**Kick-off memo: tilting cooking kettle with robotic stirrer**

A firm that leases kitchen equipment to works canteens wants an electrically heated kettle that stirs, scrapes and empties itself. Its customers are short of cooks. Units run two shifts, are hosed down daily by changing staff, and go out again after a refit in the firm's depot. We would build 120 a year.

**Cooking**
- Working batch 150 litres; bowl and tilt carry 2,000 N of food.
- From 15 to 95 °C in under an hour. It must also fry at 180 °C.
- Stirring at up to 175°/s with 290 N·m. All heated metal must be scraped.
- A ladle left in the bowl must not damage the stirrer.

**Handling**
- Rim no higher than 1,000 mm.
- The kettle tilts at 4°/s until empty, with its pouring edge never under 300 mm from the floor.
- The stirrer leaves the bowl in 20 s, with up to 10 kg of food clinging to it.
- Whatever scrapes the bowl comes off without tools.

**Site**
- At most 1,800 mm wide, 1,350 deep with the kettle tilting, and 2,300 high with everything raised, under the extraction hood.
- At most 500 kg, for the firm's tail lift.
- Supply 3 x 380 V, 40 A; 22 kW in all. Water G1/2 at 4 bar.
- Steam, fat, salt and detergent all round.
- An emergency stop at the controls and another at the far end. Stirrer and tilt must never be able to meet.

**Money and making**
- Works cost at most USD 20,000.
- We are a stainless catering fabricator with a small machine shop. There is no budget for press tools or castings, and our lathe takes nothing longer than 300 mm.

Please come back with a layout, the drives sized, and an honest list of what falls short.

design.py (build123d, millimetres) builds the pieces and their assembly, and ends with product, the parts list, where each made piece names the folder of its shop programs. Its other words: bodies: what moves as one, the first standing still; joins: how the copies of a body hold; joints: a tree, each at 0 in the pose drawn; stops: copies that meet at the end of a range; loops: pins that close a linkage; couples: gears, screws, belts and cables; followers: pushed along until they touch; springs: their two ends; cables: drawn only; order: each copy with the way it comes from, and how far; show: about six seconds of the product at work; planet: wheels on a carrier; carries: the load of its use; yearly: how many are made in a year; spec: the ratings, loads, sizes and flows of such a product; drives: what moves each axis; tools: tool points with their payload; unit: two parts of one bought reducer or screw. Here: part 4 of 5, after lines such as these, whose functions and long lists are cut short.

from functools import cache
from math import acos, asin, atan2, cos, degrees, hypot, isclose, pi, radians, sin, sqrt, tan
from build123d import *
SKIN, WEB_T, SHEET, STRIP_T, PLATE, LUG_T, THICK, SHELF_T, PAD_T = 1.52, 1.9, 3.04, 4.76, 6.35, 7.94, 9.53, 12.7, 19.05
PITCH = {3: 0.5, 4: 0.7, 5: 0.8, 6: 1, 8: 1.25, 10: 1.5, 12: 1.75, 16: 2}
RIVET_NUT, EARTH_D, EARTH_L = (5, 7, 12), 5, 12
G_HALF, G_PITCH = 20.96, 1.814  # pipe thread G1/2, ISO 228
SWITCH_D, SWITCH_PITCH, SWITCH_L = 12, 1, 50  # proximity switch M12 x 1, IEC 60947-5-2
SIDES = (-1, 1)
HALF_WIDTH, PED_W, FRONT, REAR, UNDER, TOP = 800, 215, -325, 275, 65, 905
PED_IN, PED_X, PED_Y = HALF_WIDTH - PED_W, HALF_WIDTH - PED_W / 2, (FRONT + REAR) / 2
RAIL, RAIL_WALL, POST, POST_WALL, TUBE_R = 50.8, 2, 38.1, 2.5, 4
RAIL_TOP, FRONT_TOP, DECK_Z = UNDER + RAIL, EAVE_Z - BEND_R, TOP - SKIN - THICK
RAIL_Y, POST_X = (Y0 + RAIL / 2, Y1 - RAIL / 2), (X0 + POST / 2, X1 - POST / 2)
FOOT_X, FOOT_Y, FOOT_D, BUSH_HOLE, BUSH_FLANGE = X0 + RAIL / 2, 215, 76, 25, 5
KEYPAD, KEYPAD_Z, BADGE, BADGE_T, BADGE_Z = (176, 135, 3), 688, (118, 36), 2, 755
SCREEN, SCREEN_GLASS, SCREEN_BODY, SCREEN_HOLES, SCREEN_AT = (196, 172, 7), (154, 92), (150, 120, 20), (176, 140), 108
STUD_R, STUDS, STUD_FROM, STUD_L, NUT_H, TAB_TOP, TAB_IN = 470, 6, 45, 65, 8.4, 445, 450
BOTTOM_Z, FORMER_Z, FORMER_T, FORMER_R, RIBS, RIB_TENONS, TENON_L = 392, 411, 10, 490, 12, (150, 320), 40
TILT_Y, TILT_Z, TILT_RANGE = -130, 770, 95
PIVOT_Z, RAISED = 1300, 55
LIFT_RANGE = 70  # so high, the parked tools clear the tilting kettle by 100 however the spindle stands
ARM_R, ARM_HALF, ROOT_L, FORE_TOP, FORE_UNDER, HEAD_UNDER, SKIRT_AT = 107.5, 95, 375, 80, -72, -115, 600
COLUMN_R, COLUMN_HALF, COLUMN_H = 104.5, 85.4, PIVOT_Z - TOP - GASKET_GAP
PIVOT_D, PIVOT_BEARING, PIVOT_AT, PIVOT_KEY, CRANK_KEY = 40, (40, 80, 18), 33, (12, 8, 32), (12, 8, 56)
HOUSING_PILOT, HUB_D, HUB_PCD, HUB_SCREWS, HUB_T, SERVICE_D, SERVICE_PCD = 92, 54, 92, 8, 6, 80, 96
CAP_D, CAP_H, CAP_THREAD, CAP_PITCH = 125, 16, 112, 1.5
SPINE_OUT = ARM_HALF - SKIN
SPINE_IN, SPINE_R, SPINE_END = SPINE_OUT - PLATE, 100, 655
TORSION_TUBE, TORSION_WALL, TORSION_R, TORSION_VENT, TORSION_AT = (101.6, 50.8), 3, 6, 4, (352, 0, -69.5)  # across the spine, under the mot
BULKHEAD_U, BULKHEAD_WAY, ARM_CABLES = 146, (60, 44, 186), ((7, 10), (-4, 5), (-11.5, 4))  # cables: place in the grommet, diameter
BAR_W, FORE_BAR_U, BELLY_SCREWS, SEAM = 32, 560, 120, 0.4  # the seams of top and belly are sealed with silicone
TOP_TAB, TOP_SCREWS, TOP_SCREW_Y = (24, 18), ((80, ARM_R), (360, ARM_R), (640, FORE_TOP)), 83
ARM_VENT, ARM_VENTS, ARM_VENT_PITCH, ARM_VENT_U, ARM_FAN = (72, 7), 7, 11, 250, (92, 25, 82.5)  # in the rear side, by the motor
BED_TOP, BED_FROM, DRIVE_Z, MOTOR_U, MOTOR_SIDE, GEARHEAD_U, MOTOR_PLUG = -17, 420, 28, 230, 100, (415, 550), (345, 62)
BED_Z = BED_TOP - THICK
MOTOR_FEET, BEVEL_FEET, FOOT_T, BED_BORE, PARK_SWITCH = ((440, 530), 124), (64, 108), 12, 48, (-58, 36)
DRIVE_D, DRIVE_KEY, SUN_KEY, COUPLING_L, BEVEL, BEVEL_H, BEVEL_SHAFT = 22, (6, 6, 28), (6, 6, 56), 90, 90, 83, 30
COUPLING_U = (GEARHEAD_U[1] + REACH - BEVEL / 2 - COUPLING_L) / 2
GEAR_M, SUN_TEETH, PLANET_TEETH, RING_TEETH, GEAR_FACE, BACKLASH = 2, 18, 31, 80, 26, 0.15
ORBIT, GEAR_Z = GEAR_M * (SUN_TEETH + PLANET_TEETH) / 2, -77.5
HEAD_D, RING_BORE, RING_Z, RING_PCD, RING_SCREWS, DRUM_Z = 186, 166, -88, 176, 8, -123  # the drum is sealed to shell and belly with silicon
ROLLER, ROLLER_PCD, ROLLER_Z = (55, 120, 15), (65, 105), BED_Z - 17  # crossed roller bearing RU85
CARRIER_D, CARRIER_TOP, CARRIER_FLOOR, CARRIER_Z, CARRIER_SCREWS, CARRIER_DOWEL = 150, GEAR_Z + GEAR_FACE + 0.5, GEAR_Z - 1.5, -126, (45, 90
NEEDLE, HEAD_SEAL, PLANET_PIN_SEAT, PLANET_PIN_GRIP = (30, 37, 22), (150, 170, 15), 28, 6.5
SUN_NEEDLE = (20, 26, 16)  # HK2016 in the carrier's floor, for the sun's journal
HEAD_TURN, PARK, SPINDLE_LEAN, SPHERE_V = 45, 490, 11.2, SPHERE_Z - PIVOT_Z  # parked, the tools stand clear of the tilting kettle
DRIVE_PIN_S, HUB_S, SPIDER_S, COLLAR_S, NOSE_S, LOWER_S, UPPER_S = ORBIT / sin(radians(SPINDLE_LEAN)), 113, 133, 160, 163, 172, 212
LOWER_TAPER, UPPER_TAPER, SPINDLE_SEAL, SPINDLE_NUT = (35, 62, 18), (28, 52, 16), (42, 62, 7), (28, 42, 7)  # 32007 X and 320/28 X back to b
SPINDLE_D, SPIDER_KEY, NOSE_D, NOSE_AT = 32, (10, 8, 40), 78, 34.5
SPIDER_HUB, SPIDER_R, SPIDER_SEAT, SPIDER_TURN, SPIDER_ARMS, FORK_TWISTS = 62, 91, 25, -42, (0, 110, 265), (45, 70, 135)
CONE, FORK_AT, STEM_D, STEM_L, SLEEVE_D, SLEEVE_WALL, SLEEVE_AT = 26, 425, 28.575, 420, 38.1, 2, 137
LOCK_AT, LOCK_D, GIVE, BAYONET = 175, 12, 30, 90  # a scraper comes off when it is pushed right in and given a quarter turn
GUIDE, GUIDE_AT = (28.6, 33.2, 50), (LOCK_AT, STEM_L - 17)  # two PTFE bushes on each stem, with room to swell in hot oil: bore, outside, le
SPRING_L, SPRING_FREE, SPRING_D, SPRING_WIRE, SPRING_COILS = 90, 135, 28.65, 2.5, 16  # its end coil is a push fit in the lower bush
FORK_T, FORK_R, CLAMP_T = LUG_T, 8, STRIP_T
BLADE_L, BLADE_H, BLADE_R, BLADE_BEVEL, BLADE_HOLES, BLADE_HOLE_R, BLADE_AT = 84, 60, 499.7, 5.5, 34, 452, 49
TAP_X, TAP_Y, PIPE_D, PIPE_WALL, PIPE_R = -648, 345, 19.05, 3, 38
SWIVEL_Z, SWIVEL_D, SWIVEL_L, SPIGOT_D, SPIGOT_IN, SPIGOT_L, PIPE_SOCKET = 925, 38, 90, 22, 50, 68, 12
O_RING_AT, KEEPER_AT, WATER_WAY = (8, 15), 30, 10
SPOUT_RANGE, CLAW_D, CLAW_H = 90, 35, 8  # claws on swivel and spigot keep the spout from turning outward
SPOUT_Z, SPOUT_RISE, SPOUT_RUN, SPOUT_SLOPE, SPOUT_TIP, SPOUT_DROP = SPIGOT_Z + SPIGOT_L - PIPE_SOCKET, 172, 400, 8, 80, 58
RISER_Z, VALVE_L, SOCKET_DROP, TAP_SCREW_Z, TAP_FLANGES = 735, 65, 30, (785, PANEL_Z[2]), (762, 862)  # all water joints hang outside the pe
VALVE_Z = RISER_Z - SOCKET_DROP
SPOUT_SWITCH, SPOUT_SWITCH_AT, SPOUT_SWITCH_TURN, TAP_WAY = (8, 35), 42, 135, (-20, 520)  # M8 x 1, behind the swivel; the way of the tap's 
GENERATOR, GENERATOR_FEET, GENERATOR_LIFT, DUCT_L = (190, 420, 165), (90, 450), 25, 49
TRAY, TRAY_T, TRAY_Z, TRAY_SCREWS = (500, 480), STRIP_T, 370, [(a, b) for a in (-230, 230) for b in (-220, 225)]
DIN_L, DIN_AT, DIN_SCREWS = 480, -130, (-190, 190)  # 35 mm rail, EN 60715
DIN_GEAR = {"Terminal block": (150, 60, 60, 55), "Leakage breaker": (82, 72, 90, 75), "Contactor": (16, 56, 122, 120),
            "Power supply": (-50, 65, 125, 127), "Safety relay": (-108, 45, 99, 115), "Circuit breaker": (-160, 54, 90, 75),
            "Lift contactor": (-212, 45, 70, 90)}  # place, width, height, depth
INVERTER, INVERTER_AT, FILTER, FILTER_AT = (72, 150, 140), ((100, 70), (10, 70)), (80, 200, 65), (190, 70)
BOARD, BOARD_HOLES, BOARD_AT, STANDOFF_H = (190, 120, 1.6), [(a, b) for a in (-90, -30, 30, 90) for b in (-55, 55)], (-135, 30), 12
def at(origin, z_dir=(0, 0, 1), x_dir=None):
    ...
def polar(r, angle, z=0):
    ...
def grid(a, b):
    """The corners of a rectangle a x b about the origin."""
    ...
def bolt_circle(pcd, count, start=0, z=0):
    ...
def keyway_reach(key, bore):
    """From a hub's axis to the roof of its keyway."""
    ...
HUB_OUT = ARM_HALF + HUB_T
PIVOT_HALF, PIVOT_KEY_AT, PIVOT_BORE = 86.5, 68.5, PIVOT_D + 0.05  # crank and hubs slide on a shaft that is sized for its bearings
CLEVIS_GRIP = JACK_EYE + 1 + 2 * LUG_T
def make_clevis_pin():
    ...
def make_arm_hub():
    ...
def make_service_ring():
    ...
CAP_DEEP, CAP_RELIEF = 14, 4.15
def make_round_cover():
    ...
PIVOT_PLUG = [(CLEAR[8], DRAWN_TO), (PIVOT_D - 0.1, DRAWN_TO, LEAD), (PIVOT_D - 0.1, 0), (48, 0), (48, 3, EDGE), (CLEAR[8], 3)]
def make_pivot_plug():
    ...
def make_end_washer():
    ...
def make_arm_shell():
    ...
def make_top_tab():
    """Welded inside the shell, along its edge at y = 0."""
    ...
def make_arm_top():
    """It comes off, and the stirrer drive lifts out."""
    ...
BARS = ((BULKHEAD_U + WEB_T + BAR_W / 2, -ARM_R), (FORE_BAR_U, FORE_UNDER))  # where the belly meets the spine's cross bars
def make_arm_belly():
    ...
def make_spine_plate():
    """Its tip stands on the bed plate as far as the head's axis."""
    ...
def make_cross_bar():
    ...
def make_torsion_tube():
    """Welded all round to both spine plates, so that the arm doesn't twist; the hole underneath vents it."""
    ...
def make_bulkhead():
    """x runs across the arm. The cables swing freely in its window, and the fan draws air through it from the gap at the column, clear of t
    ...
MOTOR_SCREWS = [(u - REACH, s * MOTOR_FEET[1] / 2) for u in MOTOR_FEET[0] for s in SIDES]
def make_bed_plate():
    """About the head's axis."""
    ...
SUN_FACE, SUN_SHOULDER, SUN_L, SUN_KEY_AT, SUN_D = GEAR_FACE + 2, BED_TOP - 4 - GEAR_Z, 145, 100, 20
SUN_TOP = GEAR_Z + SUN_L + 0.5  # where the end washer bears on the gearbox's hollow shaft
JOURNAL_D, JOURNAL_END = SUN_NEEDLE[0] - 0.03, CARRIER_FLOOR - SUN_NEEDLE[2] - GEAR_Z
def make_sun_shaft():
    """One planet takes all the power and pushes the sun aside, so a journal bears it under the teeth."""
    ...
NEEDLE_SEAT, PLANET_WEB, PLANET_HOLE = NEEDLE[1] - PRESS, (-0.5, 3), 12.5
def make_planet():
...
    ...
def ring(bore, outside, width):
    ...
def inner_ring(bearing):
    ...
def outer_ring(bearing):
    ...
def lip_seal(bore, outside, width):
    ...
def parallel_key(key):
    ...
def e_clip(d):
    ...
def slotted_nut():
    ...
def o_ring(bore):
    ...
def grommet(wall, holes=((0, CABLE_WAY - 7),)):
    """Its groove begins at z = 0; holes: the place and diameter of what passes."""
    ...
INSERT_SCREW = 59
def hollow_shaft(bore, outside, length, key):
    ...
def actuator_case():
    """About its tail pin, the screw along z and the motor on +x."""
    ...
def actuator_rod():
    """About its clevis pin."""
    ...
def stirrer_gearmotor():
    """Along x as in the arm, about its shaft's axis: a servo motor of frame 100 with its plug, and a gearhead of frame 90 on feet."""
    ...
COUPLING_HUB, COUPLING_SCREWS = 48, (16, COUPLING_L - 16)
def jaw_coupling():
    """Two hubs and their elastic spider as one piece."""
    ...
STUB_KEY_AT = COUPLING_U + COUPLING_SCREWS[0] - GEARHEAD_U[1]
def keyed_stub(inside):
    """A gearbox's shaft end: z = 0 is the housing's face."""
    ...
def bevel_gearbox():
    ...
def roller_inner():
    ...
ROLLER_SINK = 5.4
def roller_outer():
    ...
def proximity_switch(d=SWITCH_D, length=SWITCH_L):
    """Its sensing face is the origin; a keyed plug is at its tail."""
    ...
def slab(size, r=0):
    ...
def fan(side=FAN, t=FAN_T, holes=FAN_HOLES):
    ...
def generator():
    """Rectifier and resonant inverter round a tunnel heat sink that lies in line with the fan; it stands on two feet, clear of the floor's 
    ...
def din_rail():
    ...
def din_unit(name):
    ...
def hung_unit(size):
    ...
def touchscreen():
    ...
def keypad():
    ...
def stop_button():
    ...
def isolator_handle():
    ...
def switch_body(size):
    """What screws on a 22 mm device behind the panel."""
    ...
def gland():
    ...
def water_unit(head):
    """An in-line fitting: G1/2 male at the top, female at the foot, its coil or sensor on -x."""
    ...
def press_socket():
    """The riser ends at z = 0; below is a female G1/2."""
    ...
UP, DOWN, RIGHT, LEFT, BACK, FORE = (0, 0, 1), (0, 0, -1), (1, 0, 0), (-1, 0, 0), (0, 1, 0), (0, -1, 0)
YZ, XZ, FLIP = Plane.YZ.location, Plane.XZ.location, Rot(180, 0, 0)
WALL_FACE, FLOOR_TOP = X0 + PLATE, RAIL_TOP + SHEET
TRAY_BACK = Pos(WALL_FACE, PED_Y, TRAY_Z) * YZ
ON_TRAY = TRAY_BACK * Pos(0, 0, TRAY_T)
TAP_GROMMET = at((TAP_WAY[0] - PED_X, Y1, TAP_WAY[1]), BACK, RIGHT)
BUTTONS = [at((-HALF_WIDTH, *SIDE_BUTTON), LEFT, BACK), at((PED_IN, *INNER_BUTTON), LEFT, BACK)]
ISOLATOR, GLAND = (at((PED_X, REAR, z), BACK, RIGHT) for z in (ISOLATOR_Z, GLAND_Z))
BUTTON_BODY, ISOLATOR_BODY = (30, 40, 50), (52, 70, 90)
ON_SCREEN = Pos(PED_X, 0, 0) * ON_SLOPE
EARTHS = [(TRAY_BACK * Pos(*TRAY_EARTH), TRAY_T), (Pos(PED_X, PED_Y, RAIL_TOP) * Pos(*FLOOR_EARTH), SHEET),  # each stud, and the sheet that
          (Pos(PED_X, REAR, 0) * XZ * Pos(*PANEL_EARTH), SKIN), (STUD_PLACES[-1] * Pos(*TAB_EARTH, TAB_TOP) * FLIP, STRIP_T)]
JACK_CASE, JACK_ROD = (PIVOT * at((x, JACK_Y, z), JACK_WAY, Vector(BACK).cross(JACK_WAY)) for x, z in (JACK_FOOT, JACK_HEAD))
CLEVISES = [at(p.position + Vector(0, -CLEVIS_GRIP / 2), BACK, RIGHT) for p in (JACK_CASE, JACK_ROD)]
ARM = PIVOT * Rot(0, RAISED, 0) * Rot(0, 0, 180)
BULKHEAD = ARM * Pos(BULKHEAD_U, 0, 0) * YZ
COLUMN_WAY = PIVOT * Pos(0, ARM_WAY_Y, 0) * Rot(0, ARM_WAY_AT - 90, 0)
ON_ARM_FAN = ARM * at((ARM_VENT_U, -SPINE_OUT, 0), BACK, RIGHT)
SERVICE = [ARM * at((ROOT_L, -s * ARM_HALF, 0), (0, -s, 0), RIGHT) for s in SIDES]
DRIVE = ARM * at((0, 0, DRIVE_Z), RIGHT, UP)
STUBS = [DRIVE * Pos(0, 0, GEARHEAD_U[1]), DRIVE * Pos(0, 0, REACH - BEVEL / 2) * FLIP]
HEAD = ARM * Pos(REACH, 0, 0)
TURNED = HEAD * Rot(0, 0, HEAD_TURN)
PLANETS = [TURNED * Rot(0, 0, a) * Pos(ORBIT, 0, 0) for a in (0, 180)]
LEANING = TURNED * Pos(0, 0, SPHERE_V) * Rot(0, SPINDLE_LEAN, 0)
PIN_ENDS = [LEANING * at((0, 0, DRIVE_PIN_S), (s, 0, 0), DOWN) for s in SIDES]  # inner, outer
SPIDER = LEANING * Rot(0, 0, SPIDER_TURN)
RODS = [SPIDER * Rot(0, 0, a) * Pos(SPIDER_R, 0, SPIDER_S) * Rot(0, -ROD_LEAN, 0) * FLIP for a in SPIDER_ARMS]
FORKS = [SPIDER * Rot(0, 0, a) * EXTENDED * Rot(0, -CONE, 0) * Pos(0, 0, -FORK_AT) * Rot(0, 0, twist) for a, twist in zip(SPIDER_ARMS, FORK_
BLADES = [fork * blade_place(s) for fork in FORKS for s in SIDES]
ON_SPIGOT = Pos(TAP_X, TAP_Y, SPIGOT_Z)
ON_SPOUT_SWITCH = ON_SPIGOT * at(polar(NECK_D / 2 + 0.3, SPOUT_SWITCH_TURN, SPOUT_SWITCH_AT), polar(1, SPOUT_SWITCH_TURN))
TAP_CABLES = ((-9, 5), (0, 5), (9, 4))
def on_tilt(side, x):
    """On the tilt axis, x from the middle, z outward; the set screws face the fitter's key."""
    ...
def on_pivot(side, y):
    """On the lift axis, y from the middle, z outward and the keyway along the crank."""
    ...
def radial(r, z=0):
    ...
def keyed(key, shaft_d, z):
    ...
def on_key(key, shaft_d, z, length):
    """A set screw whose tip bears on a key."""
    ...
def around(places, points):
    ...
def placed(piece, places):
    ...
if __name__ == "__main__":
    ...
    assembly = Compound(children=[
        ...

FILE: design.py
        *placed(parallel_key(PIVOT_KEY), [on_pivot(s, PIVOT_KEY_AT) * keyed(PIVOT_KEY, PIVOT_D, 0) for s in SIDES]),  # Hub key
        JACK_CASE * actuator_case(),  # Lift actuator-1
        JACK_ROD * actuator_rod(),  # Lift actuator rod-1
        *placed(make_clevis_pin(), CLEVISES),  # Clevis pin
        *placed(e_clip(9), around(CLEVISES, [(0, 0, CLEVIS_GRIP + 0.4)])),  # Clevis clip
        *placed(make_arm_hub(), [on_pivot(s, ARM_HALF) for s in SIDES]),  # Arm hub
        *placed(screw("ISO7380", 6, 14), around([on_pivot(s, HUB_OUT) for s in SIDES], bolt_circle(HUB_PCD, HUB_SCREWS))),  # Hub screw
        *placed(make_pivot_plug(), [on_pivot(s, HUB_OUT) for s in SIDES]),  # Pivot plug
        *placed(make_end_washer(), [TURNED * Pos(0, 0, SUN_TOP), SPIDER * Pos(0, 0, HUB_S) * FLIP]),  # End washer
        *placed(screw("ISO7380", 8, 30), [on_pivot(s, HUB_OUT + PIVOT_PLUG[-1][1]) for s in SIDES]),  # Pivot screw
        *placed(screw("ISO7380", 8, 16), [TURNED * Pos(0, 0, SUN_TOP + SHEET), SPIDER * Pos(0, 0, HUB_S - SHEET) * FLIP]),  # End screw
        *placed(make_service_ring(), SERVICE),  # Service ring
        *placed(screw("ISO7380", 6, 14), around(SERVICE, bolt_circle(SERVICE_PCD, 4, 45, HUB_T))),  # Service screw
        *placed(make_round_cover(), [on_pivot(s, ARM_HALF) for s in SIDES] + SERVICE),  # Round cover

        ARM * make_arm_shell(),  # Arm shell-1
        *placed(make_top_tab(), [ARM * at((u, s * SPINE_OUT, v - SKIN - STRIP_T), UP, (-s, 0, 0)) for u, v in TOP_SCREWS for s in SIDES]),  # Top tab
        ARM * make_arm_top(),  # Arm top-1
        *placed(screw("ISO7380", 4, 6), [ARM * Pos(u, s * TOP_SCREW_Y, v) for u, v in TOP_SCREWS for s in SIDES]),  # Top screw
        ARM * make_arm_belly(),  # Arm belly-1
        *placed(screw("ISO7380", 5, 10), [ARM * at((u, s * BELLY_SCREWS / 2, v), DOWN) for u, v in BARS for s in SIDES]),  # Belly screw
        *placed(make_spine_plate(), [ARM * Pos(0, y, 0) * XZ for y in (-SPINE_IN, SPINE_OUT)]),  # Spine plate
        *placed(make_cross_bar(), [ARM * Pos(u, 0, v + SKIN) for u, v in BARS]),  # Cross bar
        ARM * Pos(*TORSION_AT) * XZ * make_torsion_tube(),  # Torsion tube-1
        BULKHEAD * make_bulkhead(),  # Bulkhead-1
        COLUMN_WAY * Pos(0, 0, COLUMN_R - 5.3) * grommet(5.5, ARM_CABLES),  # Column grommet-1
        ON_ARM_FAN * fan(*ARM_FAN),  # Arm fan-1
        *placed(screw("ISO7380", 4, 35), around([ON_ARM_FAN * Pos(0, 0, -SKIN) * FLIP], grid(ARM_FAN[2], ARM_FAN[2]))),  # Arm fan screw
        *placed(grommet(RAIL_WALL), [Pos(s * PED_X, y, RAIL_TOP - RAIL_WALL) for s in SIDES for y in RAIL_Y]),  # Grommet
        HEAD * Pos(0, 0, BED_Z) * make_bed_plate(),  # Bed plate-1
        ARM * Pos(0, 0, DRIVE_Z) * stirrer_gearmotor(),  # Stirrer gearmotor-1
        STUBS[0] * keyed_stub(39),  # Stirrer gearmotor shaft-1
        HEAD * Pos(0, 0, BED_TOP) * bevel_gearbox(),  # Bevel gearbox-1
        STUBS[1] * keyed_stub(29),  # Bevel input-1
        TURNED * Pos(0, 0, GEAR_Z + SUN_SHOULDER) * hollow_shaft(SUN_D, BEVEL_SHAFT, SUN_TOP - GEAR_Z - SUN_SHOULDER, SUN_KEY),  # Bevel output-1
        *placed(screw("ISO4762", 8, 20), around([HEAD * Pos(0, 0, BED_TOP + FOOT_T)], MOTOR_SCREWS + grid(*BEVEL_FEET))),  # Drive screw
        DRIVE * Pos(0, 0, COUPLING_U) * jaw_coupling(),  # Coupling-1
        *placed(parallel_key(DRIVE_KEY), [p * keyed(DRIVE_KEY, DRIVE_D, STUB_KEY_AT) for p in STUBS]),  # Coupling key
        *placed(screw("ISO4026", 5, 8), [DRIVE * on_key(DRIVE_KEY, DRIVE_D, COUPLING_U + z, 8) for z in COUPLING_SCREWS]),  # Coupling screw
        HEAD * Pos(*PARK_SWITCH, CARRIER_RIM + 10) * proximity_switch(),  # Park switch-1
        TURNED * Pos(*PARK_MARK[:2], CARRIER_RIM) * screw("ISO4762", 8, 12),  # Park screw-1

        TURNED * Pos(0, 0, GEAR_Z) * make_sun_shaft(),  # Sun shaft-1
        TURNED * keyed(SUN_KEY, SUN_D, GEAR_Z + SUN_KEY_AT) * parallel_key(SUN_KEY),  # Long key-1
        TURNED * Pos(0, 0, GEAR_Z + JOURNAL_END) * ring(*SUN_NEEDLE),  # Sun bearing-1
        *placed(make_planet(), around(PLANETS, [(0, 0, GEAR_Z)])),  # Planet
        *placed(ring(*NEEDLE), around(PLANETS, [(0, 0, GEAR_Z + PLANET_WEB[1])])),  # Needle bearing
        *placed(make_planet_pin(), around(PLANETS, [(0, 0, GEAR_Z)])),  # Planet pin
        *placed(e_clip(8), around(PIN_ENDS, [(0, 0, ROLLER_CLIP)]) + around(PLANETS, [(0, 0, GEAR_Z + PLANET_CLIP)])),  # Pin clip
        HEAD * Pos(0, 0, RING_Z) * make_ring_gear(),  # Ring gear-1
        *placed(dowel(5, 18), around([HEAD], bolt_circle(RING_PCD, 2, 0, BED_Z - 9))),  # Ring dowel
        *placed(screw("ISO4762", 5, 80), around([HEAD], bolt_circle(RING_PCD, RING_SCREWS, 22.5, BED_TOP))),  # Ring screw
        HEAD * Pos(0, 0, DRUM_Z) * make_drum(),  # Drum-1
        HEAD * Pos(0, 0, RING_Z + DRUM_O_RING) * o_ring(RING_BORE - 4),  # Drum O-ring-1
        HEAD * Pos(0, 0, DRUM_Z) * lip_seal(*HEAD_SEAL),  # Head seal-1
        HEAD * Pos(0, 0, ROLLER_Z + ROLLER[2]) * make_bearing_pilot(),  # Bearing pilot-1
        HEAD * Pos(0, 0, ROLLER_Z) * roller_inner(),  # Head bearing inner-1
        TURNED * Pos(0, 0, ROLLER_Z) * roller_outer(),  # Head bearing outer-1
        *placed(screw("ISO10642", 5, 20), around([HEAD], bolt_circle(ROLLER_PCD[0], 8, 0, BED_TOP))),  # Head bearing screw
        TURNED * Pos(0, 0, CARRIER_TOP) * make_carrier_plate(),  # Carrier plate-1
        TURNED * Pos(0, 0, CARRIER_Z) * make_carrier(),  # Carrier-1
        *placed(dowel(6, 22), around([TURNED * Pos(0, 0, CARRIER_TOP - 11)], CARRIER_DOWELS)),  # Carrier dowel
        *placed(screw("ISO4762", 5, 30), around([TURNED], [polar(ROLLER_PCD[1] / 2, a, ROLLER_Z + ROLLER[2] - ROLLER_SINK) for a in CARRIER_SCREWS])),  # Carrier screw
        LEANING * Pos(0, 0, LOWER_S) * inner_ring(LOWER_TAPER),  # Spindle bearing inner-1
        LEANING * Pos(0, 0, LOWER_S) * outer_ring(LOWER_TAPER),  # Spindle bearing outer-1
        LEANING * Pos(0, 0, UPPER_S) * inner_ring(UPPER_TAPER),  # Upper bearing inner-1
        LEANING * Pos(0, 0, UPPER_S) * outer_ring(UPPER_TAPER),  # Upper bearing outer-1
        LEANING * Pos(0, 0, UPPER_TOP) * slotted_nut(),  # Spindle nut-1
        LEANING * Pos(0, 0, NOSE_S) * lip_seal(*SPINDLE_SEAL),  # Spindle seal-1
        LEANING * Pos(0, 0, HUB_S) * make_spindle(),  # Spindle-1
        PIN_ENDS[1] * make_drive_pin(),  # Drive pin-1
        *placed(make_drive_roller(), around(PIN_ENDS, [(0, 0, ROLLER_AT)])),  # Drive roller
        SPIDER * keyed(SPIDER_KEY, SPINDLE_D, HUB_S + SPINDLE_KEY_AT) * parallel_key(SPIDER_KEY),  # Spider key-1

        SPIDER * Pos(0, 0, HUB_S) * make_spider_hub(),  # Spider hub-1
        *placed(make_spider_arm(), [SPIDER * Pos(0, 0, HUB_S) * arm_seat(a) for a in SPIDER_ARMS]),  # Spider arm
        *placed(make_stem(), RODS),  # Stem
        *placed(make_guide_bush(), around(RODS, [(0, 0, z) for z in GUIDE_AT])),  # Guide bush
        *placed(screw("ISO4762", 6, 10), [p * radial(STEM_D / 2 - GUIDE_SEAT[1], GUIDE_AT[1]) for p in RODS]),  # Guide screw
        *placed(make_locking_pin(), [p * radial(STEM_D / 2, LOCK_AT) for p in RODS]),  # Locking pin
        *placed(make_tool_spring(), around(RODS, [(0, 0, STEM_L)])),  # Tool spring
        *placed(make_sleeve(), around(RODS, [(0, 0, SLEEVE_AT)])),  # Sleeve
        *placed(make_sleeve_plug(), around(RODS, [(0, 0, STEM_L + SPRING_L)])),  # Sleeve plug
        *placed(make_fork(), FORKS),  # Fork
        *placed(make_blade(), BLADES),  # Blade
        *placed(make_blade_clamp(), around(BLADES, [(0, 0, BLADE_T)])),  # Blade clamp
        *placed(screw("ISO7380", 5, 25), around(BLADES, [(s * BLADE_HOLES / 2, 0, BLADE_T + CLAMP_T) for s in SIDES])),  # Blade screw
        *placed(dome_nut(), [p * FLIP for p in around(BLADES, [(s * BLADE_HOLES / 2, 0, -FORK_T) for s in SIDES])]),  # Blade nut

        Pos(TAP_X, TAP_Y, RISER_Z) * make_riser(),  # Riser-1
        Pos(TAP_X, REAR, 0) * make_tap_plate(),  # Tap plate-1
        *placed(screw("ISO7380", 5, 16), [at((-POST_X[0], REAR + STRIP_T, z), BACK) for z in TAP_SCREW_Z]),  # Tap screw
        Pos(TAP_X, TAP_Y, SWIVEL_Z) * make_swivel(),  # Swivel-1
        ON_SPIGOT * make_spigot(),  # Spigot-1
        Pos(TAP_X, TAP_Y, SPOUT_Z) * make_spout(),  # Spout-1
        *placed(o_ring(SPIGOT_D - 4), [ON_SPIGOT * Pos(0, 0, z) for z in O_RING_AT]),  # O-ring
        ON_SPIGOT * at((0, SWIVEL_D / 2 - 0.7, KEEPER_AT), BACK) * screw("ISO4026", 5, 8),  # Keeper screw-1
        ON_SPOUT_SWITCH * proximity_switch(*SPOUT_SWITCH),  # Spout switch-1
        Pos(TAP_X, TAP_Y, RISER_Z) * press_socket(),  # Press socket-1
        Pos(TAP_X, TAP_Y, VALVE_Z) * water_unit(60),  # Water valve-1
        Pos(TAP_X, TAP_Y, VALVE_Z - VALVE_L) * water_unit(35),  # Flow meter-1
        Pos(TAP_X, TAP_Y, VALVE_Z - 2 * VALVE_L) * water_unit(0),  # Check valve-1
        TAP_GROMMET * grommet(SKIN, TAP_CABLES),  # Panel grommet-1

        Pos(-PED_X, PED_Y, FLOOR_TOP) * generator(),  # Generator-1
        *placed(screw("ISO4762", 6, 12), around([Pos(-PED_X, PED_Y, FLOOR_TOP + 3)], grid(*GENERATOR_FEET))),  # Generator screw
        *placed(clinch_nut(6), around([Pos(-PED_X, PED_Y, RAIL_TOP) * FLIP], grid(*GENERATOR_FEET))),  # Generator nut
        *placed(earth_stud(), [place for place, _ in EARTHS]),  # Earth stud
        *placed(nut(EARTH_D, 8, 4.7), [place * Pos(0, 0, t) for place, t in EARTHS]),  # Earth nut
        TRAY_BACK * make_tray(),  # Tray-1
        *placed(screw("ISO4762", 5, 10), around([ON_TRAY], TRAY_SCREWS)),  # Tray screw
        ON_TRAY * Pos(0, DIN_AT) * din_rail(),  # DIN rail-1
        *placed(screw("ISO7380", 4, 6), around([ON_TRAY], [(a, DIN_AT, 1) for a in DIN_SCREWS])),  # Rail screw
        *placed(screw("ISO7380", 4, 8), around([ON_TRAY], [(*p, 3) for p in UNIT_SCREWS])),  # Unit screw
        ON_TRAY * Pos(DIN_GEAR["Terminal block"][0], DIN_AT) * din_unit("Terminal block"),  # Terminal block-1
        ON_TRAY * Pos(DIN_GEAR["Leakage breaker"][0], DIN_AT) * din_unit("Leakage breaker"),  # Leakage breaker-1
        ON_TRAY * Pos(DIN_GEAR["Contactor"][0], DIN_AT) * din_unit("Contactor"),  # Contactor-1
        ON_TRAY * Pos(DIN_GEAR["Power supply"][0], DIN_AT) * din_unit("Power supply"),  # Power supply-1
        ON_TRAY * Pos(DIN_GEAR["Safety relay"][0], DIN_AT) * din_unit("Safety relay"),  # Safety relay-1
        ON_TRAY * Pos(DIN_GEAR["Circuit breaker"][0], DIN_AT) * din_unit("Circuit breaker"),  # Circuit breaker-1
        ON_TRAY * Pos(DIN_GEAR["Lift contactor"][0], DIN_AT) * din_unit("Lift contactor"),  # Lift contactor-1
        ON_TRAY * Pos(*INVERTER_AT[0]) * hung_unit(INVERTER),  # Stirrer inverter-1
        ON_TRAY * Pos(*INVERTER_AT[1]) * hung_unit(INVERTER),  # Tilt inverter-1
        ON_TRAY * Pos(*FILTER_AT) * hung_unit(FILTER),  # Mains filter-1
        *placed(ring(3, 4.2, STANDOFF_H), around([TRAY_BACK], STANDOFFS)),  # Standoff
        TRAY_BACK * Pos(*BOARD_AT, STANDOFF_H) * make_controller_board(),  # Controller board-1
        *placed(screw("ISO7380", 3, 6), around([TRAY_BACK * Pos(0, 0, STANDOFF_H + BOARD[2])], STANDOFFS)),  # Board screw
        ON_SCREEN * touchscreen(),  # Touchscreen-1
        ON_SCREEN * Pos(0, 0, SCREEN[2] - 2) * slab((*SCREEN_GLASS, 1.8)),  # Touchscreen glass-1
        *placed(screw("ISO7380", 4, 6), around([ON_SCREEN * Pos(0, 0, -SKIN) * FLIP], grid(*SCREEN_HOLES))),  # Screen screw
        Pos(-PED_X, FRONT, KEYPAD_Z) * XZ * keypad(),  # Keypad-1
        *placed(stop_button(), BUTTONS),  # Stop button
        *placed(switch_body(BUTTON_BODY), [p * Pos(0, 0, -SKIN) * FLIP for p in BUTTONS]),  # Stop contacts
        ISOLATOR * isolator_handle(),  # Isolator handle-1
        ISOLATOR * Pos(0, 0, -SKIN) * FLIP * switch_body(ISOLATOR_BODY),  # Isolator-1
        GLAND * gland(),  # Gland-1
        GLAND * Pos(0, 0, -SKIN) * FLIP * nut(40, 46, 6),  # Gland nut-1
    ])


# ================================================================ the product
def copies(name, first, last=None):
    """copies("Pin", 3) are the first three; copies("Pin", 2, 3) the second and third."""
    return [f"{name}-{k}" for k in (range(first, last + 1) if last else range(1, first + 1))]


def ones(*names):
    return [name if name[-1].isdigit() else f"{name}-1" for name in names]


def spot(place, *point):
    return list((place * Pos(*point)).position) if point else list(place.position)


def way(place, direction=UP):
    return list(Vector(spot(place, *direction)) - place.position)


def made(names, material="stainless steel 304", finish="stainless steel", **more):
    return {name: {"folder": name.lower().replace(" ", "_"), "material": material, "finish": finish, **more} for name in names.split(", ")}


def standard(**names):
    return {name.replace("_", " "): {"bought": size, "finish": "stainless steel"} for name, size in names.items()}


def bought(what, grams, finish="steel", material="steel", *threads):
    return {"bought": what, "grams": grams, "finish": finish, "material": material, **({"threads": list(threads)} if threads else {})}


def thread(male, d, start, end, pitch=None):
    start, end = ((0, 0, p) if isinstance(p, (int, float)) else p for p in (start, end))
    return {"male": male, "d": d, "pitch": pitch or PITCH[d], "from": list(start), "to": list(end)}


def tapped(d, points, start, end):
    return [thread(False, d, (x, y, start), (x, y, end)) for x, y, *_ in points]


def pipe_thread(male, start, end):
    return thread(male, G_HALF, start, end, G_PITCH)


def water_fitting(what, grams):
    return bought(what, grams, "brass", "brass CW617N", pipe_thread(True, 0, 11), pipe_thread(False, -VALVE_L, 13 - VALVE_L))


def proximity(kind, d=SWITCH_D, length=SWITCH_L):
    return bought(f"inductive proximity switch M{d} x 1, 24 V {kind}, with M{d} plug", d * length / 20, "nickel", "brass", thread(True, d, 0, length - 10, SWITCH_PITCH))


TILT_MOTOR = "part-turn double worm gearbox 2500:1, 2100 N m, oil-filled, self-locking, hollow shaft 60 with two opposite keyways, with set end stops, brake motor 0.4 kW 380 V 1750 rpm and absolute encoder"
STIR_MOTOR = "servo motor 1.5 kW 380 V 3000 rpm, frame 100, with brake, encoder, thermistor and planetary gearhead 16:1"
ACTUATOR = "electric linear actuator 24 V 10 A, 10 kN, 100 mm stroke, self-locking lead screw, with potentiometer and end switches"
BEVEL_BOX = "bevel gearbox 1:1, size 90, hollow shaft 20"
STOP_BUTTON, MAIN_SWITCH = "emergency stop button 22 mm, 2 NC, 24 V", "main switch 4 x 63 A 400 V, lockable"

PIECES = {
    **made("Base rail, Side rail, Front post, Rear post, Cross tube, Tie bar, Floor, Bearing plate, Bearing pad, Tray bar, Shelf, Shelf web, Shelf stay, Torque lug, "
           "Deck beam, Deck, Deck collar, Lug, Inner skin, Right inner skin, Gusset, Haunch, Left cover, Right cover, Left rear panel, Right rear panel, Left lid, Right lid"),
    **made("Rim, Front casing, Rear casing, Hoop, Upper guard, Lower guard, Trunnion pad, Trunnion boss, Bottom cover, Trunnion, Switch bracket"),
    **made("Column plate, Column wrap, Column hatch, Foot bar, Stop bar, Pivot housing, Pivot spacer, Pivot plug, End washer"),
    **made("Arm shell, Top tab, Arm top, Arm belly, Spine plate, Cross bar, Bulkhead, Bed plate, Drum, Carrier"),
    **made("Spider hub, Sleeve, Sleeve plug, Tool spring, Fork, Blade clamp, Riser, Tap plate, Swivel, Spout"),
    **made("Spigot", "nickel silver", "nickel"),  # which doesn't gall in the stainless swivel
    **made("Arm hub", "alloy steel 42CrMo4", "zinc steel", threads=[thread(True, CAP_THREAD, 0, HUB_T, CAP_PITCH)]),
    **made("Service ring", threads=[thread(True, CAP_THREAD, 0, HUB_T, CAP_PITCH)]),
    **made("Round cover", threads=[thread(False, CAP_THREAD, 0, CAP_DEEP - CAP_RELIEF, CAP_PITCH)]),
    **made("Foot bush", threads=[thread(False, 16, -BUSH_FLANGE, 20)]),
    **made("Stud tab", threads=[thread(False, 10, 0, STRIP_T)]),
    **made("Spider arm", "stainless steel 1.4462"),  # duplex, like the stems; both are welded with 2209 filler
    **made("Stem", "stainless steel 1.4462", threads=[thread(False, 8, (STEM_D / 2 - LOCK_HOLE, 0, LOCK_AT), (STEM_D / 2 - LOCK_CONE, 0, LOCK_AT))]),
    **made("Locking pin", threads=[thread(True, 8, -LOCK_THREAD, -LOCK_RELIEF)]),
    **made("Bowl dish", "stainless steel 430", "polished stainless steel"),  # welded to the wall with 309L filler
    **made("Bowl wall", "stainless steel 304", "polished stainless steel"),
    **made("Sun shaft", "case-hardening steel 16MnCr5", "blackened steel"),  # all gears run in food-grade grease
    **made("Pivot shaft, Crank", "alloy steel 42CrMo4", "zinc steel"),
    **made("Ring gear, Clevis pin", "stainless steel 420"),
    **made("Spindle", "stainless steel 420", threads=[thread(True, SPINDLE_NUT[0], *NUT_THREAD, NUT_PITCH)]),
    **made("Drive pin, Drive roller, Planet pin", "bearing steel 100Cr6", "steel"),
    **made("Tray", "aluminium 5052-H32", "aluminium"),
    **made("Planet", "case-hardening steel 16MnCr5", "steel"),
    **made("Tilt cam, Carrier plate, Bearing pilot", "steel C45", "blackened steel"),
    **made("Coil former, Coil rib, Probe rib", "phenolic laminate", "brown plastic"),
    **made("Blade, Guide bush", "PTFE", "white plastic"),
    **made("Column gasket", "silicone", "grey rubber"),
    **made("Badge", "acrylic", "black plastic"),
    **made("Controller board", "FR4", "green plastic"),
    **made("Torsion tube, Pan rest"),
    # Screws are A2-70. Those in kettle, arm, head, tools and tilt drive that have no lock nut are set with a threadlocker; pipe threads with a sealant.
    **standard(Foot_nut="ISO4035 M16", Panel_screw="ISO7380 M5x16", Lid_screw="ISO7380 M5x16", Cover_screw="ISO7380 M5x16", Front_screw="ISO7380 M5x10",
               Coil_stud="ROD M10x65", Coil_nut="ISO4032 M10", Fan_screw="ISO4762 M4x50", Fan_nut="ISO10511 M4", Key_screw="ISO4026 M10x16", Trunnion_screw="ISO4026 M10x25",
               Insert_screw="ISO4026 M10x10", Flange_unit_screw="ISO4762 M16x40", Flange_unit_washer="ISO7089 M16",
               Torque_screw="ISO4762 M16x50", Probe_screw="ISO4762 M4x25", Louvre_screw="ISO4762 M4x10", Arm_fan_screw="ISO7380 M4x35", Column_dowel="ISO2338 8x20",
               Bracket_screw="ISO4762 M5x8", Switch_nut="ISO4035 M12x1", Column_screw="ISO4762 M10x25", Stop_bolt="ISO4017 M12x50", Stop_nut="ISO4032 M12",
               Clevis_clip="DIN6799 9", Hub_screw="ISO7380 M6x14", Pivot_screw="ISO7380 M8x30", End_screw="ISO7380 M8x16",
               Service_screw="ISO7380 M6x14", Belly_screw="ISO7380 M5x10", Drive_screw="ISO4762 M8x20", Coupling_screw="ISO4026 M5x8", Ring_dowel="ISO2338 5x18",
               Ring_screw="ISO4762 M5x80", Head_bearing_screw="ISO10642 M5x20", Carrier_dowel="ISO2338 6x22", Carrier_screw="ISO4762 M5x30",
               Pin_clip="DIN6799 8", Guide_screw="ISO4762 M6x10",
               Blade_screw="ISO7380 M5x25", Blade_nut="DIN1587 M5", Tap_screw="ISO7380 M5x16", Keeper_screw="ISO4026 M5x8", Generator_screw="ISO4762 M6x12",
               Hatch_screw="ISO7380 M5x8", Top_screw="ISO7380 M4x6", Park_screw="ISO4762 M8x12", Earth_nut="ISO4032 M5",
               Tray_screw="ISO4762 M5x10", Rail_screw="ISO7380 M4x6", Unit_screw="ISO7380 M4x8", Standoff="STANDOFF M3x12", Board_screw="ISO7380 M3x6", Screen_screw="ISO7380 M4x6"),
    # Self-clinching nuts and studs of the hardened kind that is made for stainless sheet
    **{name: {**part, "material": "hardened stainless steel A286"} for name, part in standard(Generator_nut="CLINCH M6", Hatch_nut="CLINCH M5", Earth_stud="STUD M5x12").items()},
    "O-ring": {"bought": "ORING 18x2", "material": "rubber EPDM"},
    "Drum O-ring": {"bought": "ORING 162x2", "material": "rubber FKM"},
    "Lid seal": bought("self-adhesive silicone sealing strip 4.5 x 2", 7, "grey rubber", "silicone"),
    "Levelling foot": bought("levelling foot M16 x 80, stainless", 600, "stainless steel", "stainless steel 304", thread(True, 16, 30, 100)),
    "Rivet nut": bought("flush rivet nut M5, stainless", 2, "stainless steel", "stainless steel 304", thread(False, 5, 0, RIVET_NUT[2])),
    "Column grommet": bought("three-hole grommet 38, for cables of 10, 5 and 4, groove 5.5", 12, "black rubber", "rubber EPDM"),
    "Panel grommet": bought("three-hole grommet 38, for cables of 5, 5 and 4, groove 1.5", 8, "black rubber", "rubber EPDM"),
    "Grommet": bought("grommet 38 x 32, groove 2", 5, "black rubber", "rubber EPDM"),
    "Ferrite bar": bought("ferrite bar 100 x 25 x 8", 96, "dark grey plastic", "ferrite"),

    "Induction coil": bought("litz wire 16 mm2, silicone-sheathed, waterproof, 1 kV, 24 turns, 20 kW", 5700, "copper", "copper"),
    "Insulation mat": bought("ceramic fibre mat 10 mm, 1260 C", 560, "white plastic", "ceramic fibre felt"),
    "Bowl probe": bought("spring-loaded Pt1000 contact temperature sensor with 240 C cut-out, ceramic tip, flange-mounted", 35, "white plastic", "ceramic"),
    "Fan": bought("fan 120 x 38, 24 V 6 W, IP68", 290, "black plastic", "PBT-GF30"),
    "Generator fan": bought("fan 120 x 38, 24 V 24 W, 330 m3/h free, 300 Pa", 380, "black plastic", "PBT-GF30"),
    "Arm fan": bought("fan 92 x 25, 24 V 3 W, IP68", 110, "black plastic", "PBT-GF30"),
    "Fan duct": bought("duct flange for a 120 mm fan", 70, "black plastic", "ABS V0"),
    "Louvre": bought("filter louvre for a 120 mm fan, IP54", 120, "grey plastic", "ABS V0"),
    "Tilt key": bought("parallel key DIN 6885 A 18 x 11 x 80", 118),
    "Trunnion clip": bought("circlip DIN 471 60 x 2", 15),
    "Spider key": bought("parallel key DIN 6885 A 10 x 8 x 40, stainless", 24, "stainless steel", "stainless steel 316"),
    "Crank key": bought("parallel key DIN 6885 A 12 x 8 x 56", 40),
    "Hub key": bought("parallel key DIN 6885 A 12 x 8 x 32", 22),
    "Coupling key": bought("parallel key DIN 6885 A 6 x 6 x 28", 8),
    "Long key": bought("parallel key DIN 6885 A 6 x 6 x 56", 15),
    "Trunnion seal": bought("shaft seal 60 x 80 x 8", 30, "black rubber", "rubber NBR"),
    "Head seal": bought("shaft seal 150 x 170 x 15", 120, "black rubber", "rubber FKM"),
    "Spindle seal": bought("shaft seal 42 x 62 x 7", 16, "black rubber", "rubber FKM"),
    "Flange unit": bought("flange bearing unit UCF212", 3000, "blue paint", "cast iron"),
    "Flange unit insert": bought("flange bearing unit UCF212", 1200, "steel", "steel", thread(False, 10, (30, 0, INSERT_SCREW), (39, 0, INSERT_SCREW))),
    "Spindle bearing inner": bought("tapered roller bearing 32007 X", 110),
    "Spindle bearing outer": bought("tapered roller bearing 32007 X", 120),
    "Upper bearing inner": bought("tapered roller bearing 320/28 X", 70),
    "Upper bearing outer": bought("tapered roller bearing 320/28 X", 75),
    "Spindle nut": bought("self-locking bearing nut AN/28, M28 x 1.5", 38, "steel", "steel", thread(False, SPINDLE_NUT[0], 0, SPINDLE_NUT[2], NUT_PITCH)),
    "Pivot bearing inner": bought("stainless ball bearing S6208-2RS", 150, "stainless steel", "stainless steel 420"),
    "Pivot bearing outer": bought("stainless ball bearing S6208-2RS", 220, "stainless steel", "stainless steel 420"),
    "Head bearing inner": bought("crossed roller bearing RU85", 380, "steel", "steel", *tapped(5, bolt_circle(ROLLER_PCD[0], 8), 0, ROLLER[2])),
    "Head bearing outer": bought("crossed roller bearing RU85", 620),
    "Needle bearing": bought("needle roller bearing HK3022", 42),
    "Sun bearing": bought("needle roller bearing HK2016", 19),
    "Coupling": bought("flexible jaw coupling size 28, 160 N m, bores 22", 750, "aluminium", "aluminium",
                       *(thread(False, 5, (keyway_reach(DRIVE_KEY, DRIVE_D), 0, z), (COUPLING_HUB / 2, 0, z)) for z in COUPLING_SCREWS)),
    "Tilt gearmotor": bought(TILT_MOTOR, 27000, "blue paint", "aluminium"),
    "Tilt gearmotor shaft": bought(TILT_MOTOR, 4000),
    "Lift actuator": bought(ACTUATOR, 4600, "dark grey paint", "aluminium"),
    "Lift actuator rod": bought(ACTUATOR, 900, "stainless steel", "stainless steel 304"),
    "Stirrer gearmotor": bought(STIR_MOTOR, 11000, "black paint", "aluminium"),
    "Stirrer gearmotor shaft": bought(STIR_MOTOR, 230),
    "Bevel gearbox": bought(BEVEL_BOX, 3600, "dark grey paint", "cast iron"),
    "Bevel input": bought(BEVEL_BOX, 200),
    "Bevel output": bought(BEVEL_BOX, 270),
    "Tilt switch": proximity("PNP NO, 4 mm"),  # on in travel, so a broken lead stops the tilt
    # These are on at their marks only, so a broken lead permits nothing
    **{name: proximity("fail-safe, two OSSD outputs, 4 mm") for name in ("Lift switch", "Level switch", "Park switch")}, "Spout switch": proximity("PNP NC, 1.5 mm", *SPOUT_SWITCH),
    "Press socket": bought("press socket 19 x G1/2 female, stainless", 90, "stainless steel", "stainless steel 316", pipe_thread(False, -SOCKET_DROP, 13 - SOCKET_DROP)),
    "Water valve": water_fitting("solenoid valve G1/2, 24 V 8 W, normally closed, IP65", 480),
    "Flow meter": water_fitting("turbine flow sensor G1/2, 24 V pulse output, IP65", 260),
    "Check valve": water_fitting("check valve G1/2", 190),
    "Generator": bought("induction generator 20 kW 3 x 380 V, RS-485, with over-temperature cut-out", 14000, "aluminium", "aluminium"),
    "DIN rail": bought("top-hat rail 35 x 7.5, EN 60715", 165, "zinc steel"),
    "Terminal block": bought("terminal block 5 x 10 mm2 with earth terminal", 150, "grey plastic", "PA6"),
    "Leakage breaker": bought("earth leakage circuit breaker 4 x 40 A 30 mA", 450, "white plastic", "PA6"),
    "Contactor": bought("contactor 3 x 40 A, coil 24 V", 850, "dark grey plastic", "PA6"),
    "Power supply": bought("power supply 24 V 20 A 480 W", 1300, "aluminium", "aluminium"),
    "Safety relay": bought("configurable safety relay 24 V, six two-channel inputs, four safe outputs", 300, "yellow plastic", "PA6"),
    "Lift contactor": bought("contactor 2 x 20 A DC with mirror contact, coil 24 V", 300, "dark grey plastic", "PA6"),
    "Circuit breaker": bought("circuit breaker 3 x 10 A", 350, "white plastic", "PA6"),
    "Stirrer inverter": bought("servo inverter 1.5 kW 380 V with fan, safe torque off, torque limit and brake output, 45 W loss", 1400, "dark grey plastic", "PC-ABS"),
    "Tilt inverter": bought("frequency inverter 0.75 kW 380 V with fan, safe torque off, encoder input and brake output, 25 W loss", 1300, "dark grey plastic", "PC-ABS"),
    "Mains filter": bought("mains filter 3 x 42 A", 1400, "aluminium", "aluminium"),
    "Touchscreen": bought("touch panel 7 inch, IP65 with its gasket, 24 V 8 W, RS-485", 650, "black plastic", "PC-ABS", *tapped(4, grid(*SCREEN_HOLES), 0, 5)),
    "Touchscreen glass": bought("touch panel 7 inch, IP65 with its gasket, 24 V 8 W, RS-485", 60, "#2a7fc0 plastic", "glass"),
    "Keypad": bought("membrane keypad with display, 24 V 2 W, self-adhesive", 110, "black plastic", "PC"),
    "Stop button": bought(STOP_BUTTON, 40, "red plastic", "PA6", thread(True, 22, -16, 0, 1)),
    "Stop contacts": bought(STOP_BUTTON, 45, "black plastic", "PA6", thread(False, 22, 0, 18, 1)),
    "Isolator handle": bought(MAIN_SWITCH, 70, "red plastic", "PA6", thread(True, 22, -16, 0, 1)),
    "Isolator": bought(MAIN_SWITCH, 320, "black plastic", "PA6", thread(False, 22, 0, 18, 1)),
    "Gland": bought("cable gland M40 x 1.5", 60, "grey plastic", "PA6", thread(True, 40, -13, 0, 1.5)),
    "Gland nut": bought("lock nut M40 x 1.5", 9, "grey plastic", "PA6", thread(False, 40, 0, 6, 1.5)),
}

BODIES = {
    "frame": ones("Base rail"),
    "kettle": [*ones("Bowl dish", "Bowl wall", "Rim", "Front casing", "Rear casing", "Hoop", "Coil former", "Probe rib", "Induction coil", "Insulation mat", "Bottom cover", "Tilt cam"),
               *copies("Upper guard", 2), *copies("Lower guard", 2),
               *copies("Trunnion pad", 2), *copies("Trunnion boss", 2), *copies("Stud tab", STUDS), *copies("Coil stud", STUDS), *copies("Coil nut", 4 * STUDS),
               *copies("Coil rib", RIBS - 1), *copies("Ferrite bar", 2 * RIBS), *copies("Bowl probe", 3), *copies("Probe screw", 6), *copies("Fan", 2), *copies("Fan screw", 8), *copies("Fan nut", 8),
               *ones("Earth stud-4", "Earth nut-4", "Trunnion screw", "Trunnion clip", "Tilt gearmotor shaft"), *copies("Trunnion", 2),
               *copies("Tilt key", 5), *copies("Key screw", 2), *copies("Flange unit insert", 2), *copies("Insert screw", 2)],
    "arm": [*ones("Arm shell", "Arm top", "Arm belly", "Bed plate", "Bulkhead", "Torsion tube", "Arm fan", "Pivot shaft", "Crank", "Crank key", "Stirrer gearmotor", "Bevel gearbox", "Park switch", "Switch nut-5",
                  "Ring gear", "Drum", "Drum O-ring", "Head seal", "Bearing pilot", "Head bearing inner"), *copies("Arm fan screw", 4), *copies("Fan nut", 25, 28),
            *copies("Pivot bearing inner", 2), *copies("Pivot spacer", 2), *copies("Hub key", 2), *copies("Arm hub", 2), *copies("Hub screw", 2 * HUB_SCREWS), *copies("Pivot plug", 2),
            *copies("Pivot screw", 2), *copies("Service ring", 2), *copies("Service screw", 8), *copies("Round cover", 4), *copies("Belly screw", 4), *copies("Spine plate", 2),
            *copies("Top tab", 6), *copies("Top screw", 6),
            *copies("Cross bar", 2), *copies("Drive screw", 8), *copies("Ring dowel", 2), *copies("Ring screw", RING_SCREWS), *copies("Head bearing screw", 8)],
    "actuator": ones("Lift actuator"),
    "actuator rod": ones("Lift actuator rod", "Clevis pin-2", "Clevis clip-2"),
    "motor shaft": [*ones("Stirrer gearmotor shaft", "Bevel input", "Coupling"), *copies("Coupling key", 2), *copies("Coupling screw", 2)],
    "sun": ones("Sun shaft", "Bevel output", "Long key", "End washer-1", "End screw"),
    "head": [*ones("Carrier", "Carrier plate", "Park screw", "Head bearing outer", "Sun bearing", "Spindle seal", "Spindle bearing outer", "Upper bearing outer"), *copies("Planet pin", 2), *copies("Pin clip", 3, 4),
             *copies("Carrier dowel", 2), *copies("Carrier screw", 6)],
    "planet": ones("Planet", "Needle bearing"),
    "idler": ones("Planet-2", "Needle bearing-2"),
    "spindle": [*ones("Spindle", "Drive pin", "Spindle nut", "Spindle bearing inner", "Upper bearing inner", "Spider hub", "Spider key", "End washer-2", "End screw-2"), *copies("Drive roller", 2),
                *copies("Pin clip", 2), *copies("Spider arm", 3), *copies("Stem", 3), *copies("Guide bush", 6), *copies("Guide screw", 3), *copies("Locking pin", 3), *copies("Tool spring", 3)],
    **{f"scraper {k}": [f"Sleeve-{k}", f"Sleeve plug-{k}", f"Fork-{k}", *copies("Blade", 2 * k - 1, 2 * k), *copies("Blade clamp", 2 * k - 1, 2 * k),
                        *copies("Blade screw", 4 * k - 3, 4 * k), *copies("Blade nut", 4 * k - 3, 4 * k)] for k in (1, 2, 3)},
    "spout": [*ones("Spigot", "Spout"), *copies("O-ring", 2)],
}


def joined(how, *groups):
    """Each group is a copy and the copies that are joined to it."""
    return [[first, other, how] for first, *others in (ones(*group) for group in groups) for other in others]


RIB_COPIES = [*copies("Coil rib", RIBS - 1), "Probe rib-1"]
JOINS = [
    *joined("weld",
            *((rail, *copies("Side rail", 4), *copies(post, 4)) for rail, post in (("Base rail-1", "Front post"), ("Base rail-2", "Rear post"))),
            ("Base rail-1", "Gusset-1", "Gusset-3"), ("Base rail-2", "Gusset-2", "Gusset-4"),
            ("Tray bar", "Front post-3", "Rear post-3"), ("Shelf", "Bearing plate", "Shelf stay", "Torque lug", "Front post-2", *copies("Shelf web", 2)), ("Shelf stay", "Front post-2"),
            ("Bearing plate", *copies("Shelf web", 2)),
            ("Deck beam", "Front post-4", "Rear post-4"), ("Deck", "Deck beam", "Deck collar", "Bearing plate-2", "Cross tube-4", *copies("Rear post", 3, 4), *copies("Lug", 2)),
            *(group for k in (1, 2) for group in (
                (f"Side rail-{k}", *copies("Foot bush", 2 * k - 1, 2 * k)), (f"Floor-{k}", f"Side rail-{k}", f"Side rail-{k + 2}"),
                (f"Cross tube-{2 * k - 1}", *copies("Front post", 2 * k - 1, 2 * k)), (f"Cross tube-{2 * k}", *copies("Rear post", 2 * k - 1, 2 * k)),
                (f"Tie bar-{k}", *copies("Front post", 2 * k - 1, 2 * k)), (f"Bearing plate-{k}", f"Front post-{2 * k - 1}", f"Rear post-{2 * k - 1}", f"Bearing pad-{k}"),
                (("Inner skin", "Right inner skin")[k - 1], f"Front post-{2 * k - 1}", f"Rear post-{2 * k - 1}", *copies("Gusset", 2 * k - 1, 2 * k)), (f"Haunch-{k}", *copies("Gusset", 2 * k - 1, 2 * k)),
                (f"Trunnion pad-{k}", "Rim", "Hoop", "Front casing", f"Trunnion boss-{k}"), (f"Column plate-{k}", "Column wrap", "Stop bar", f"Foot bar-{k}", f"Pivot housing-{k}"),
                ("Hoop", f"Upper guard-{k}", f"Lower guard-{k}"),
                (f"Spine plate-{k}", "Bed plate", "Bulkhead", "Torsion tube", *copies("Cross bar", 2)))),  # the spine's tips from outside, clear of the ring's screws
            ("Bowl wall", "Bowl dish"), ("Rim", "Bowl wall", "Front casing", "Rear casing"), ("Front casing", "Rear casing", "Hoop", *copies("Stud tab", 4, 6)), ("Rear casing", "Hoop", *copies("Stud tab", 3)),
            *zip(copies("Stud tab", STUDS), copies("Coil stud", STUDS)), ("Arm shell", *copies("Top tab", 6)), ("Spider hub", *copies("Spider arm", 3)),
            # The spider's arms have fillets of 6 at the hub. Each knee is bevelled to a double V, welded right through and dressed flush; the filled V isn't drawn
            *(group for k in (1, 2, 3) for group in ((f"Spider arm-{k}", f"Stem-{k}"), (f"Sleeve-{k}", f"Sleeve plug-{k}", f"Fork-{k}"), (f"Sleeve plug-{k}", f"Fork-{k}"))),
            ("Tap plate", "Left rear panel", "Riser"), ("Riser", "Swivel")),
    *joined("solder", ("Spigot", "Spout")),  # silver-brazed by torch
    *joined("press", *(pair for k in (1, 2) for pair in ((f"Bearing pad-{k}", f"Trunnion seal-{k}"), (f"Pivot housing-{k}", f"Pivot bearing outer-{k}"), (f"Planet-{k}", f"Needle bearing-{k}"))),
            ("Carrier", "Sun bearing", "Spindle seal", "Spindle bearing outer", "Upper bearing outer", *copies("Carrier dowel", 2)), ("Carrier plate", *copies("Planet pin", 2)), ("Ring gear", *copies("Ring dowel", 2)),
            ("Drum", "Head seal"), ("Spindle", "Spindle bearing inner", "Upper bearing inner"),
            ("Deck", *copies("Column dowel", 2)), ("Column wrap", *copies("Hatch nut", 6)), ("Floor", *copies("Generator nut", 4)), ("Tray", *copies("Standoff", len(STANDOFFS))),
            *zip(("Tray", "Floor-2", "Right rear panel", f"Stud tab-{STUDS}"), copies("Earth stud", 4))),
    *joined("glue", ("Coil former", *RIB_COPIES), *((rib, *copies("Ferrite bar", 2 * k - 1, 2 * k)) for k, rib in enumerate(RIB_COPIES, 1)),
            ("Induction coil", "Insulation mat"), ("Touchscreen", "Touchscreen glass"), ("Left cover", "Keypad"), ("Right cover", "Badge"),
            ("Left lid", *copies("Lid seal", 2)), ("Right lid", *copies("Lid seal", 3, 4))),
    *joined("snap", ("Base rail", "Pan rest"), ("DIN rail", *DIN_GEAR), ("Trunnion", "Trunnion clip"), ("Column wrap", "Column grommet"), ("Left rear panel", "Panel grommet"), ("Drive pin", *copies("Pin clip", 2)),
            *(pair for k in (1, 2) for pair in ((f"Clevis pin-{k}", f"Clevis clip-{k}"), (f"Planet pin-{k}", f"Pin clip-{k + 2}")))),
    # A rivet nut is upset behind the tube's wall; its bulge isn't drawn
    *joined("crimp", ("Press socket", "Riser"), *((f"Rear post-{k}", *copies("Rivet nut", 4 * k - 3, 4 * k)) for k in range(1, 5)), ("Rear post", "Rivet nut-17")),
]


def joint(name, kind, on, moves, place, axis=UP, **more):
    return {"name": name, "type": kind, "on": on, "moves": moves, "at": spot(place), "axis": way(place, axis), **more}


SUN_RATIO = 1 + RING_TEETH / SUN_TEETH
JOINTS = [
    joint("tilt", "hinge", "frame", "kettle", on_tilt(1, 0), range=[0, TILT_RANGE], after={"lift": LIFT_RANGE - RAISED, "head": PARK}),
    joint("lift", "hinge", "frame", "arm", on_pivot(1, 0), range=[-RAISED, LIFT_RANGE - RAISED]),
    joint("actuator swing", "hinge", "frame", "actuator", JACK_CASE, BACK, range=[-5, 5]),
    joint("actuator stroke", "slide", "actuator", "actuator rod", JACK_ROD, range=[-78, 22]),
    joint("head", "hinge", "arm", "head", HEAD * Pos(0, 0, ROLLER_Z)),
    joint("sun", "hinge", "arm", "sun", HEAD * Pos(0, 0, GEAR_Z)),
    joint("motor shaft", "hinge", "arm", "motor shaft", STUBS[0]),
    joint("planet", "hinge", "head", "planet", PLANETS[0] * Pos(0, 0, GEAR_Z)),
    joint("idler", "hinge", "head", "idler", PLANETS[1] * Pos(0, 0, GEAR_Z)),
    joint("spindle", "hinge", "head", "spindle", LEANING * Pos(0, 0, LOWER_S)),
    *(joint(f"scraper {k}", "slide", "spindle", f"scraper {k}", rod * Pos(0, 0, STEM_L), DOWN, range=[0, GIVE]) for k, rod in enumerate(RODS, 1)),
    joint("spout", "hinge", "frame", "spout", ON_SPIGOT, range=[0, SPOUT_RANGE], holds_by=ones("O-ring", "Swivel")),
]


def listed(names):
    return names if isinstance(names, list) else [names] if names[0] == "@" else ones(names)


def put(names, source, travel=60, **more):
    return {"put": listed(names), "from": list(source), "travel": travel, **more}


def thread_in(names, *moves):
    """What takes several straight moves, given from its place outward."""
    return {"put": listed(names), "path": [list(move) for move in moves]}


def group(name, first, *steps):
    return {"group": name, "steps": [{"put": ones(first)}, *steps]}


def by_side(name, count, *sources, travel=60, start=0):
    """Copies in equal batches, each batch from its own side."""
    return [put(copies(name, start + k * count + 1, start + (k + 1) * count), source, travel) for k, source in enumerate(sources)]


ARM_UP, ARM_DOWN, ARM_OUT, ARM_IN = (way(ARM, d) for d in (UP, DOWN, RIGHT, LEFT))
LEAN_UP, LEAN_DOWN, CRANK_WAY = way(LEANING), way(LEANING, DOWN), way(on_pivot(1, 0), RIGHT)
FRAME_STEPS = [
    {"put": ones("Base rail")}, put(copies("Side rail", 4), BACK), put("Base rail-2", BACK), put(copies("Foot bush", 4), DOWN),
    group("left floor", "Floor", put(copies("Generator nut", 4), DOWN)), group("right floor", "Floor-2", put("Earth stud-2", DOWN), put("Earth nut-2", UP)),
    put("@left floor", UP), put("@right floor", UP), put(copies("Grommet", 4), UP), put(copies("Front post", 4) + copies("Rear post", 4), UP),
    put(copies("Cross tube", 4), UP, 500), put(copies("Tie bar", 2), UP),
    put(copies("Bearing plate", 2), UP, 420), *by_side("Bearing pad", 1, LEFT, RIGHT, travel=240), put("Tray bar", LEFT), put("Shelf", LEFT, 240),
    put(copies("Shelf web", 2), LEFT, 240), put("Shelf stay", LEFT), put("Torque lug", LEFT, 140), put("Deck beam", UP, 140), put("Deck", UP),
    put([*copies("Lug", 2), "Deck collar-1", *copies("Column dowel", 2)], UP), put("Inner skin", RIGHT), put("Right inner skin", LEFT),
    put(copies("Gusset", 4), UP, 800), put(copies("Haunch", 2), UP, 800), put(copies("Rivet nut", 17), BACK),
    group("wrap", "Column wrap", put(copies("Hatch nut", 6), RIGHT)),
    group("front plate", "Column plate", put("Pivot housing", BACK)), group("rear plate", "Column plate-2", put("Pivot housing-2", FORE)),
    group("column", "Stop bar", put("@front plate", FORE), put("@wrap", BACK, 180), put("Foot bar", DOWN), put("@rear plate", BACK, 80), put("Foot bar-2", DOWN),
          put("Column grommet", way(COLUMN_WAY)), put(copies("Lift switch", 2), FORE), thread_in(copies("Switch nut", 6, 7), (0, 62, 0), (-45, 0, 0), (0, 0, -520))),
    group("stop", "Stop bolt", put("Stop nut", RIGHT)),
    *(group(f"foot {k}", f"Levelling foot-{k}", put(f"Foot nut-{k}", UP)) for k in range(1, 5)), *(put(f"@foot {k}", DOWN) for k in range(1, 5)),
]
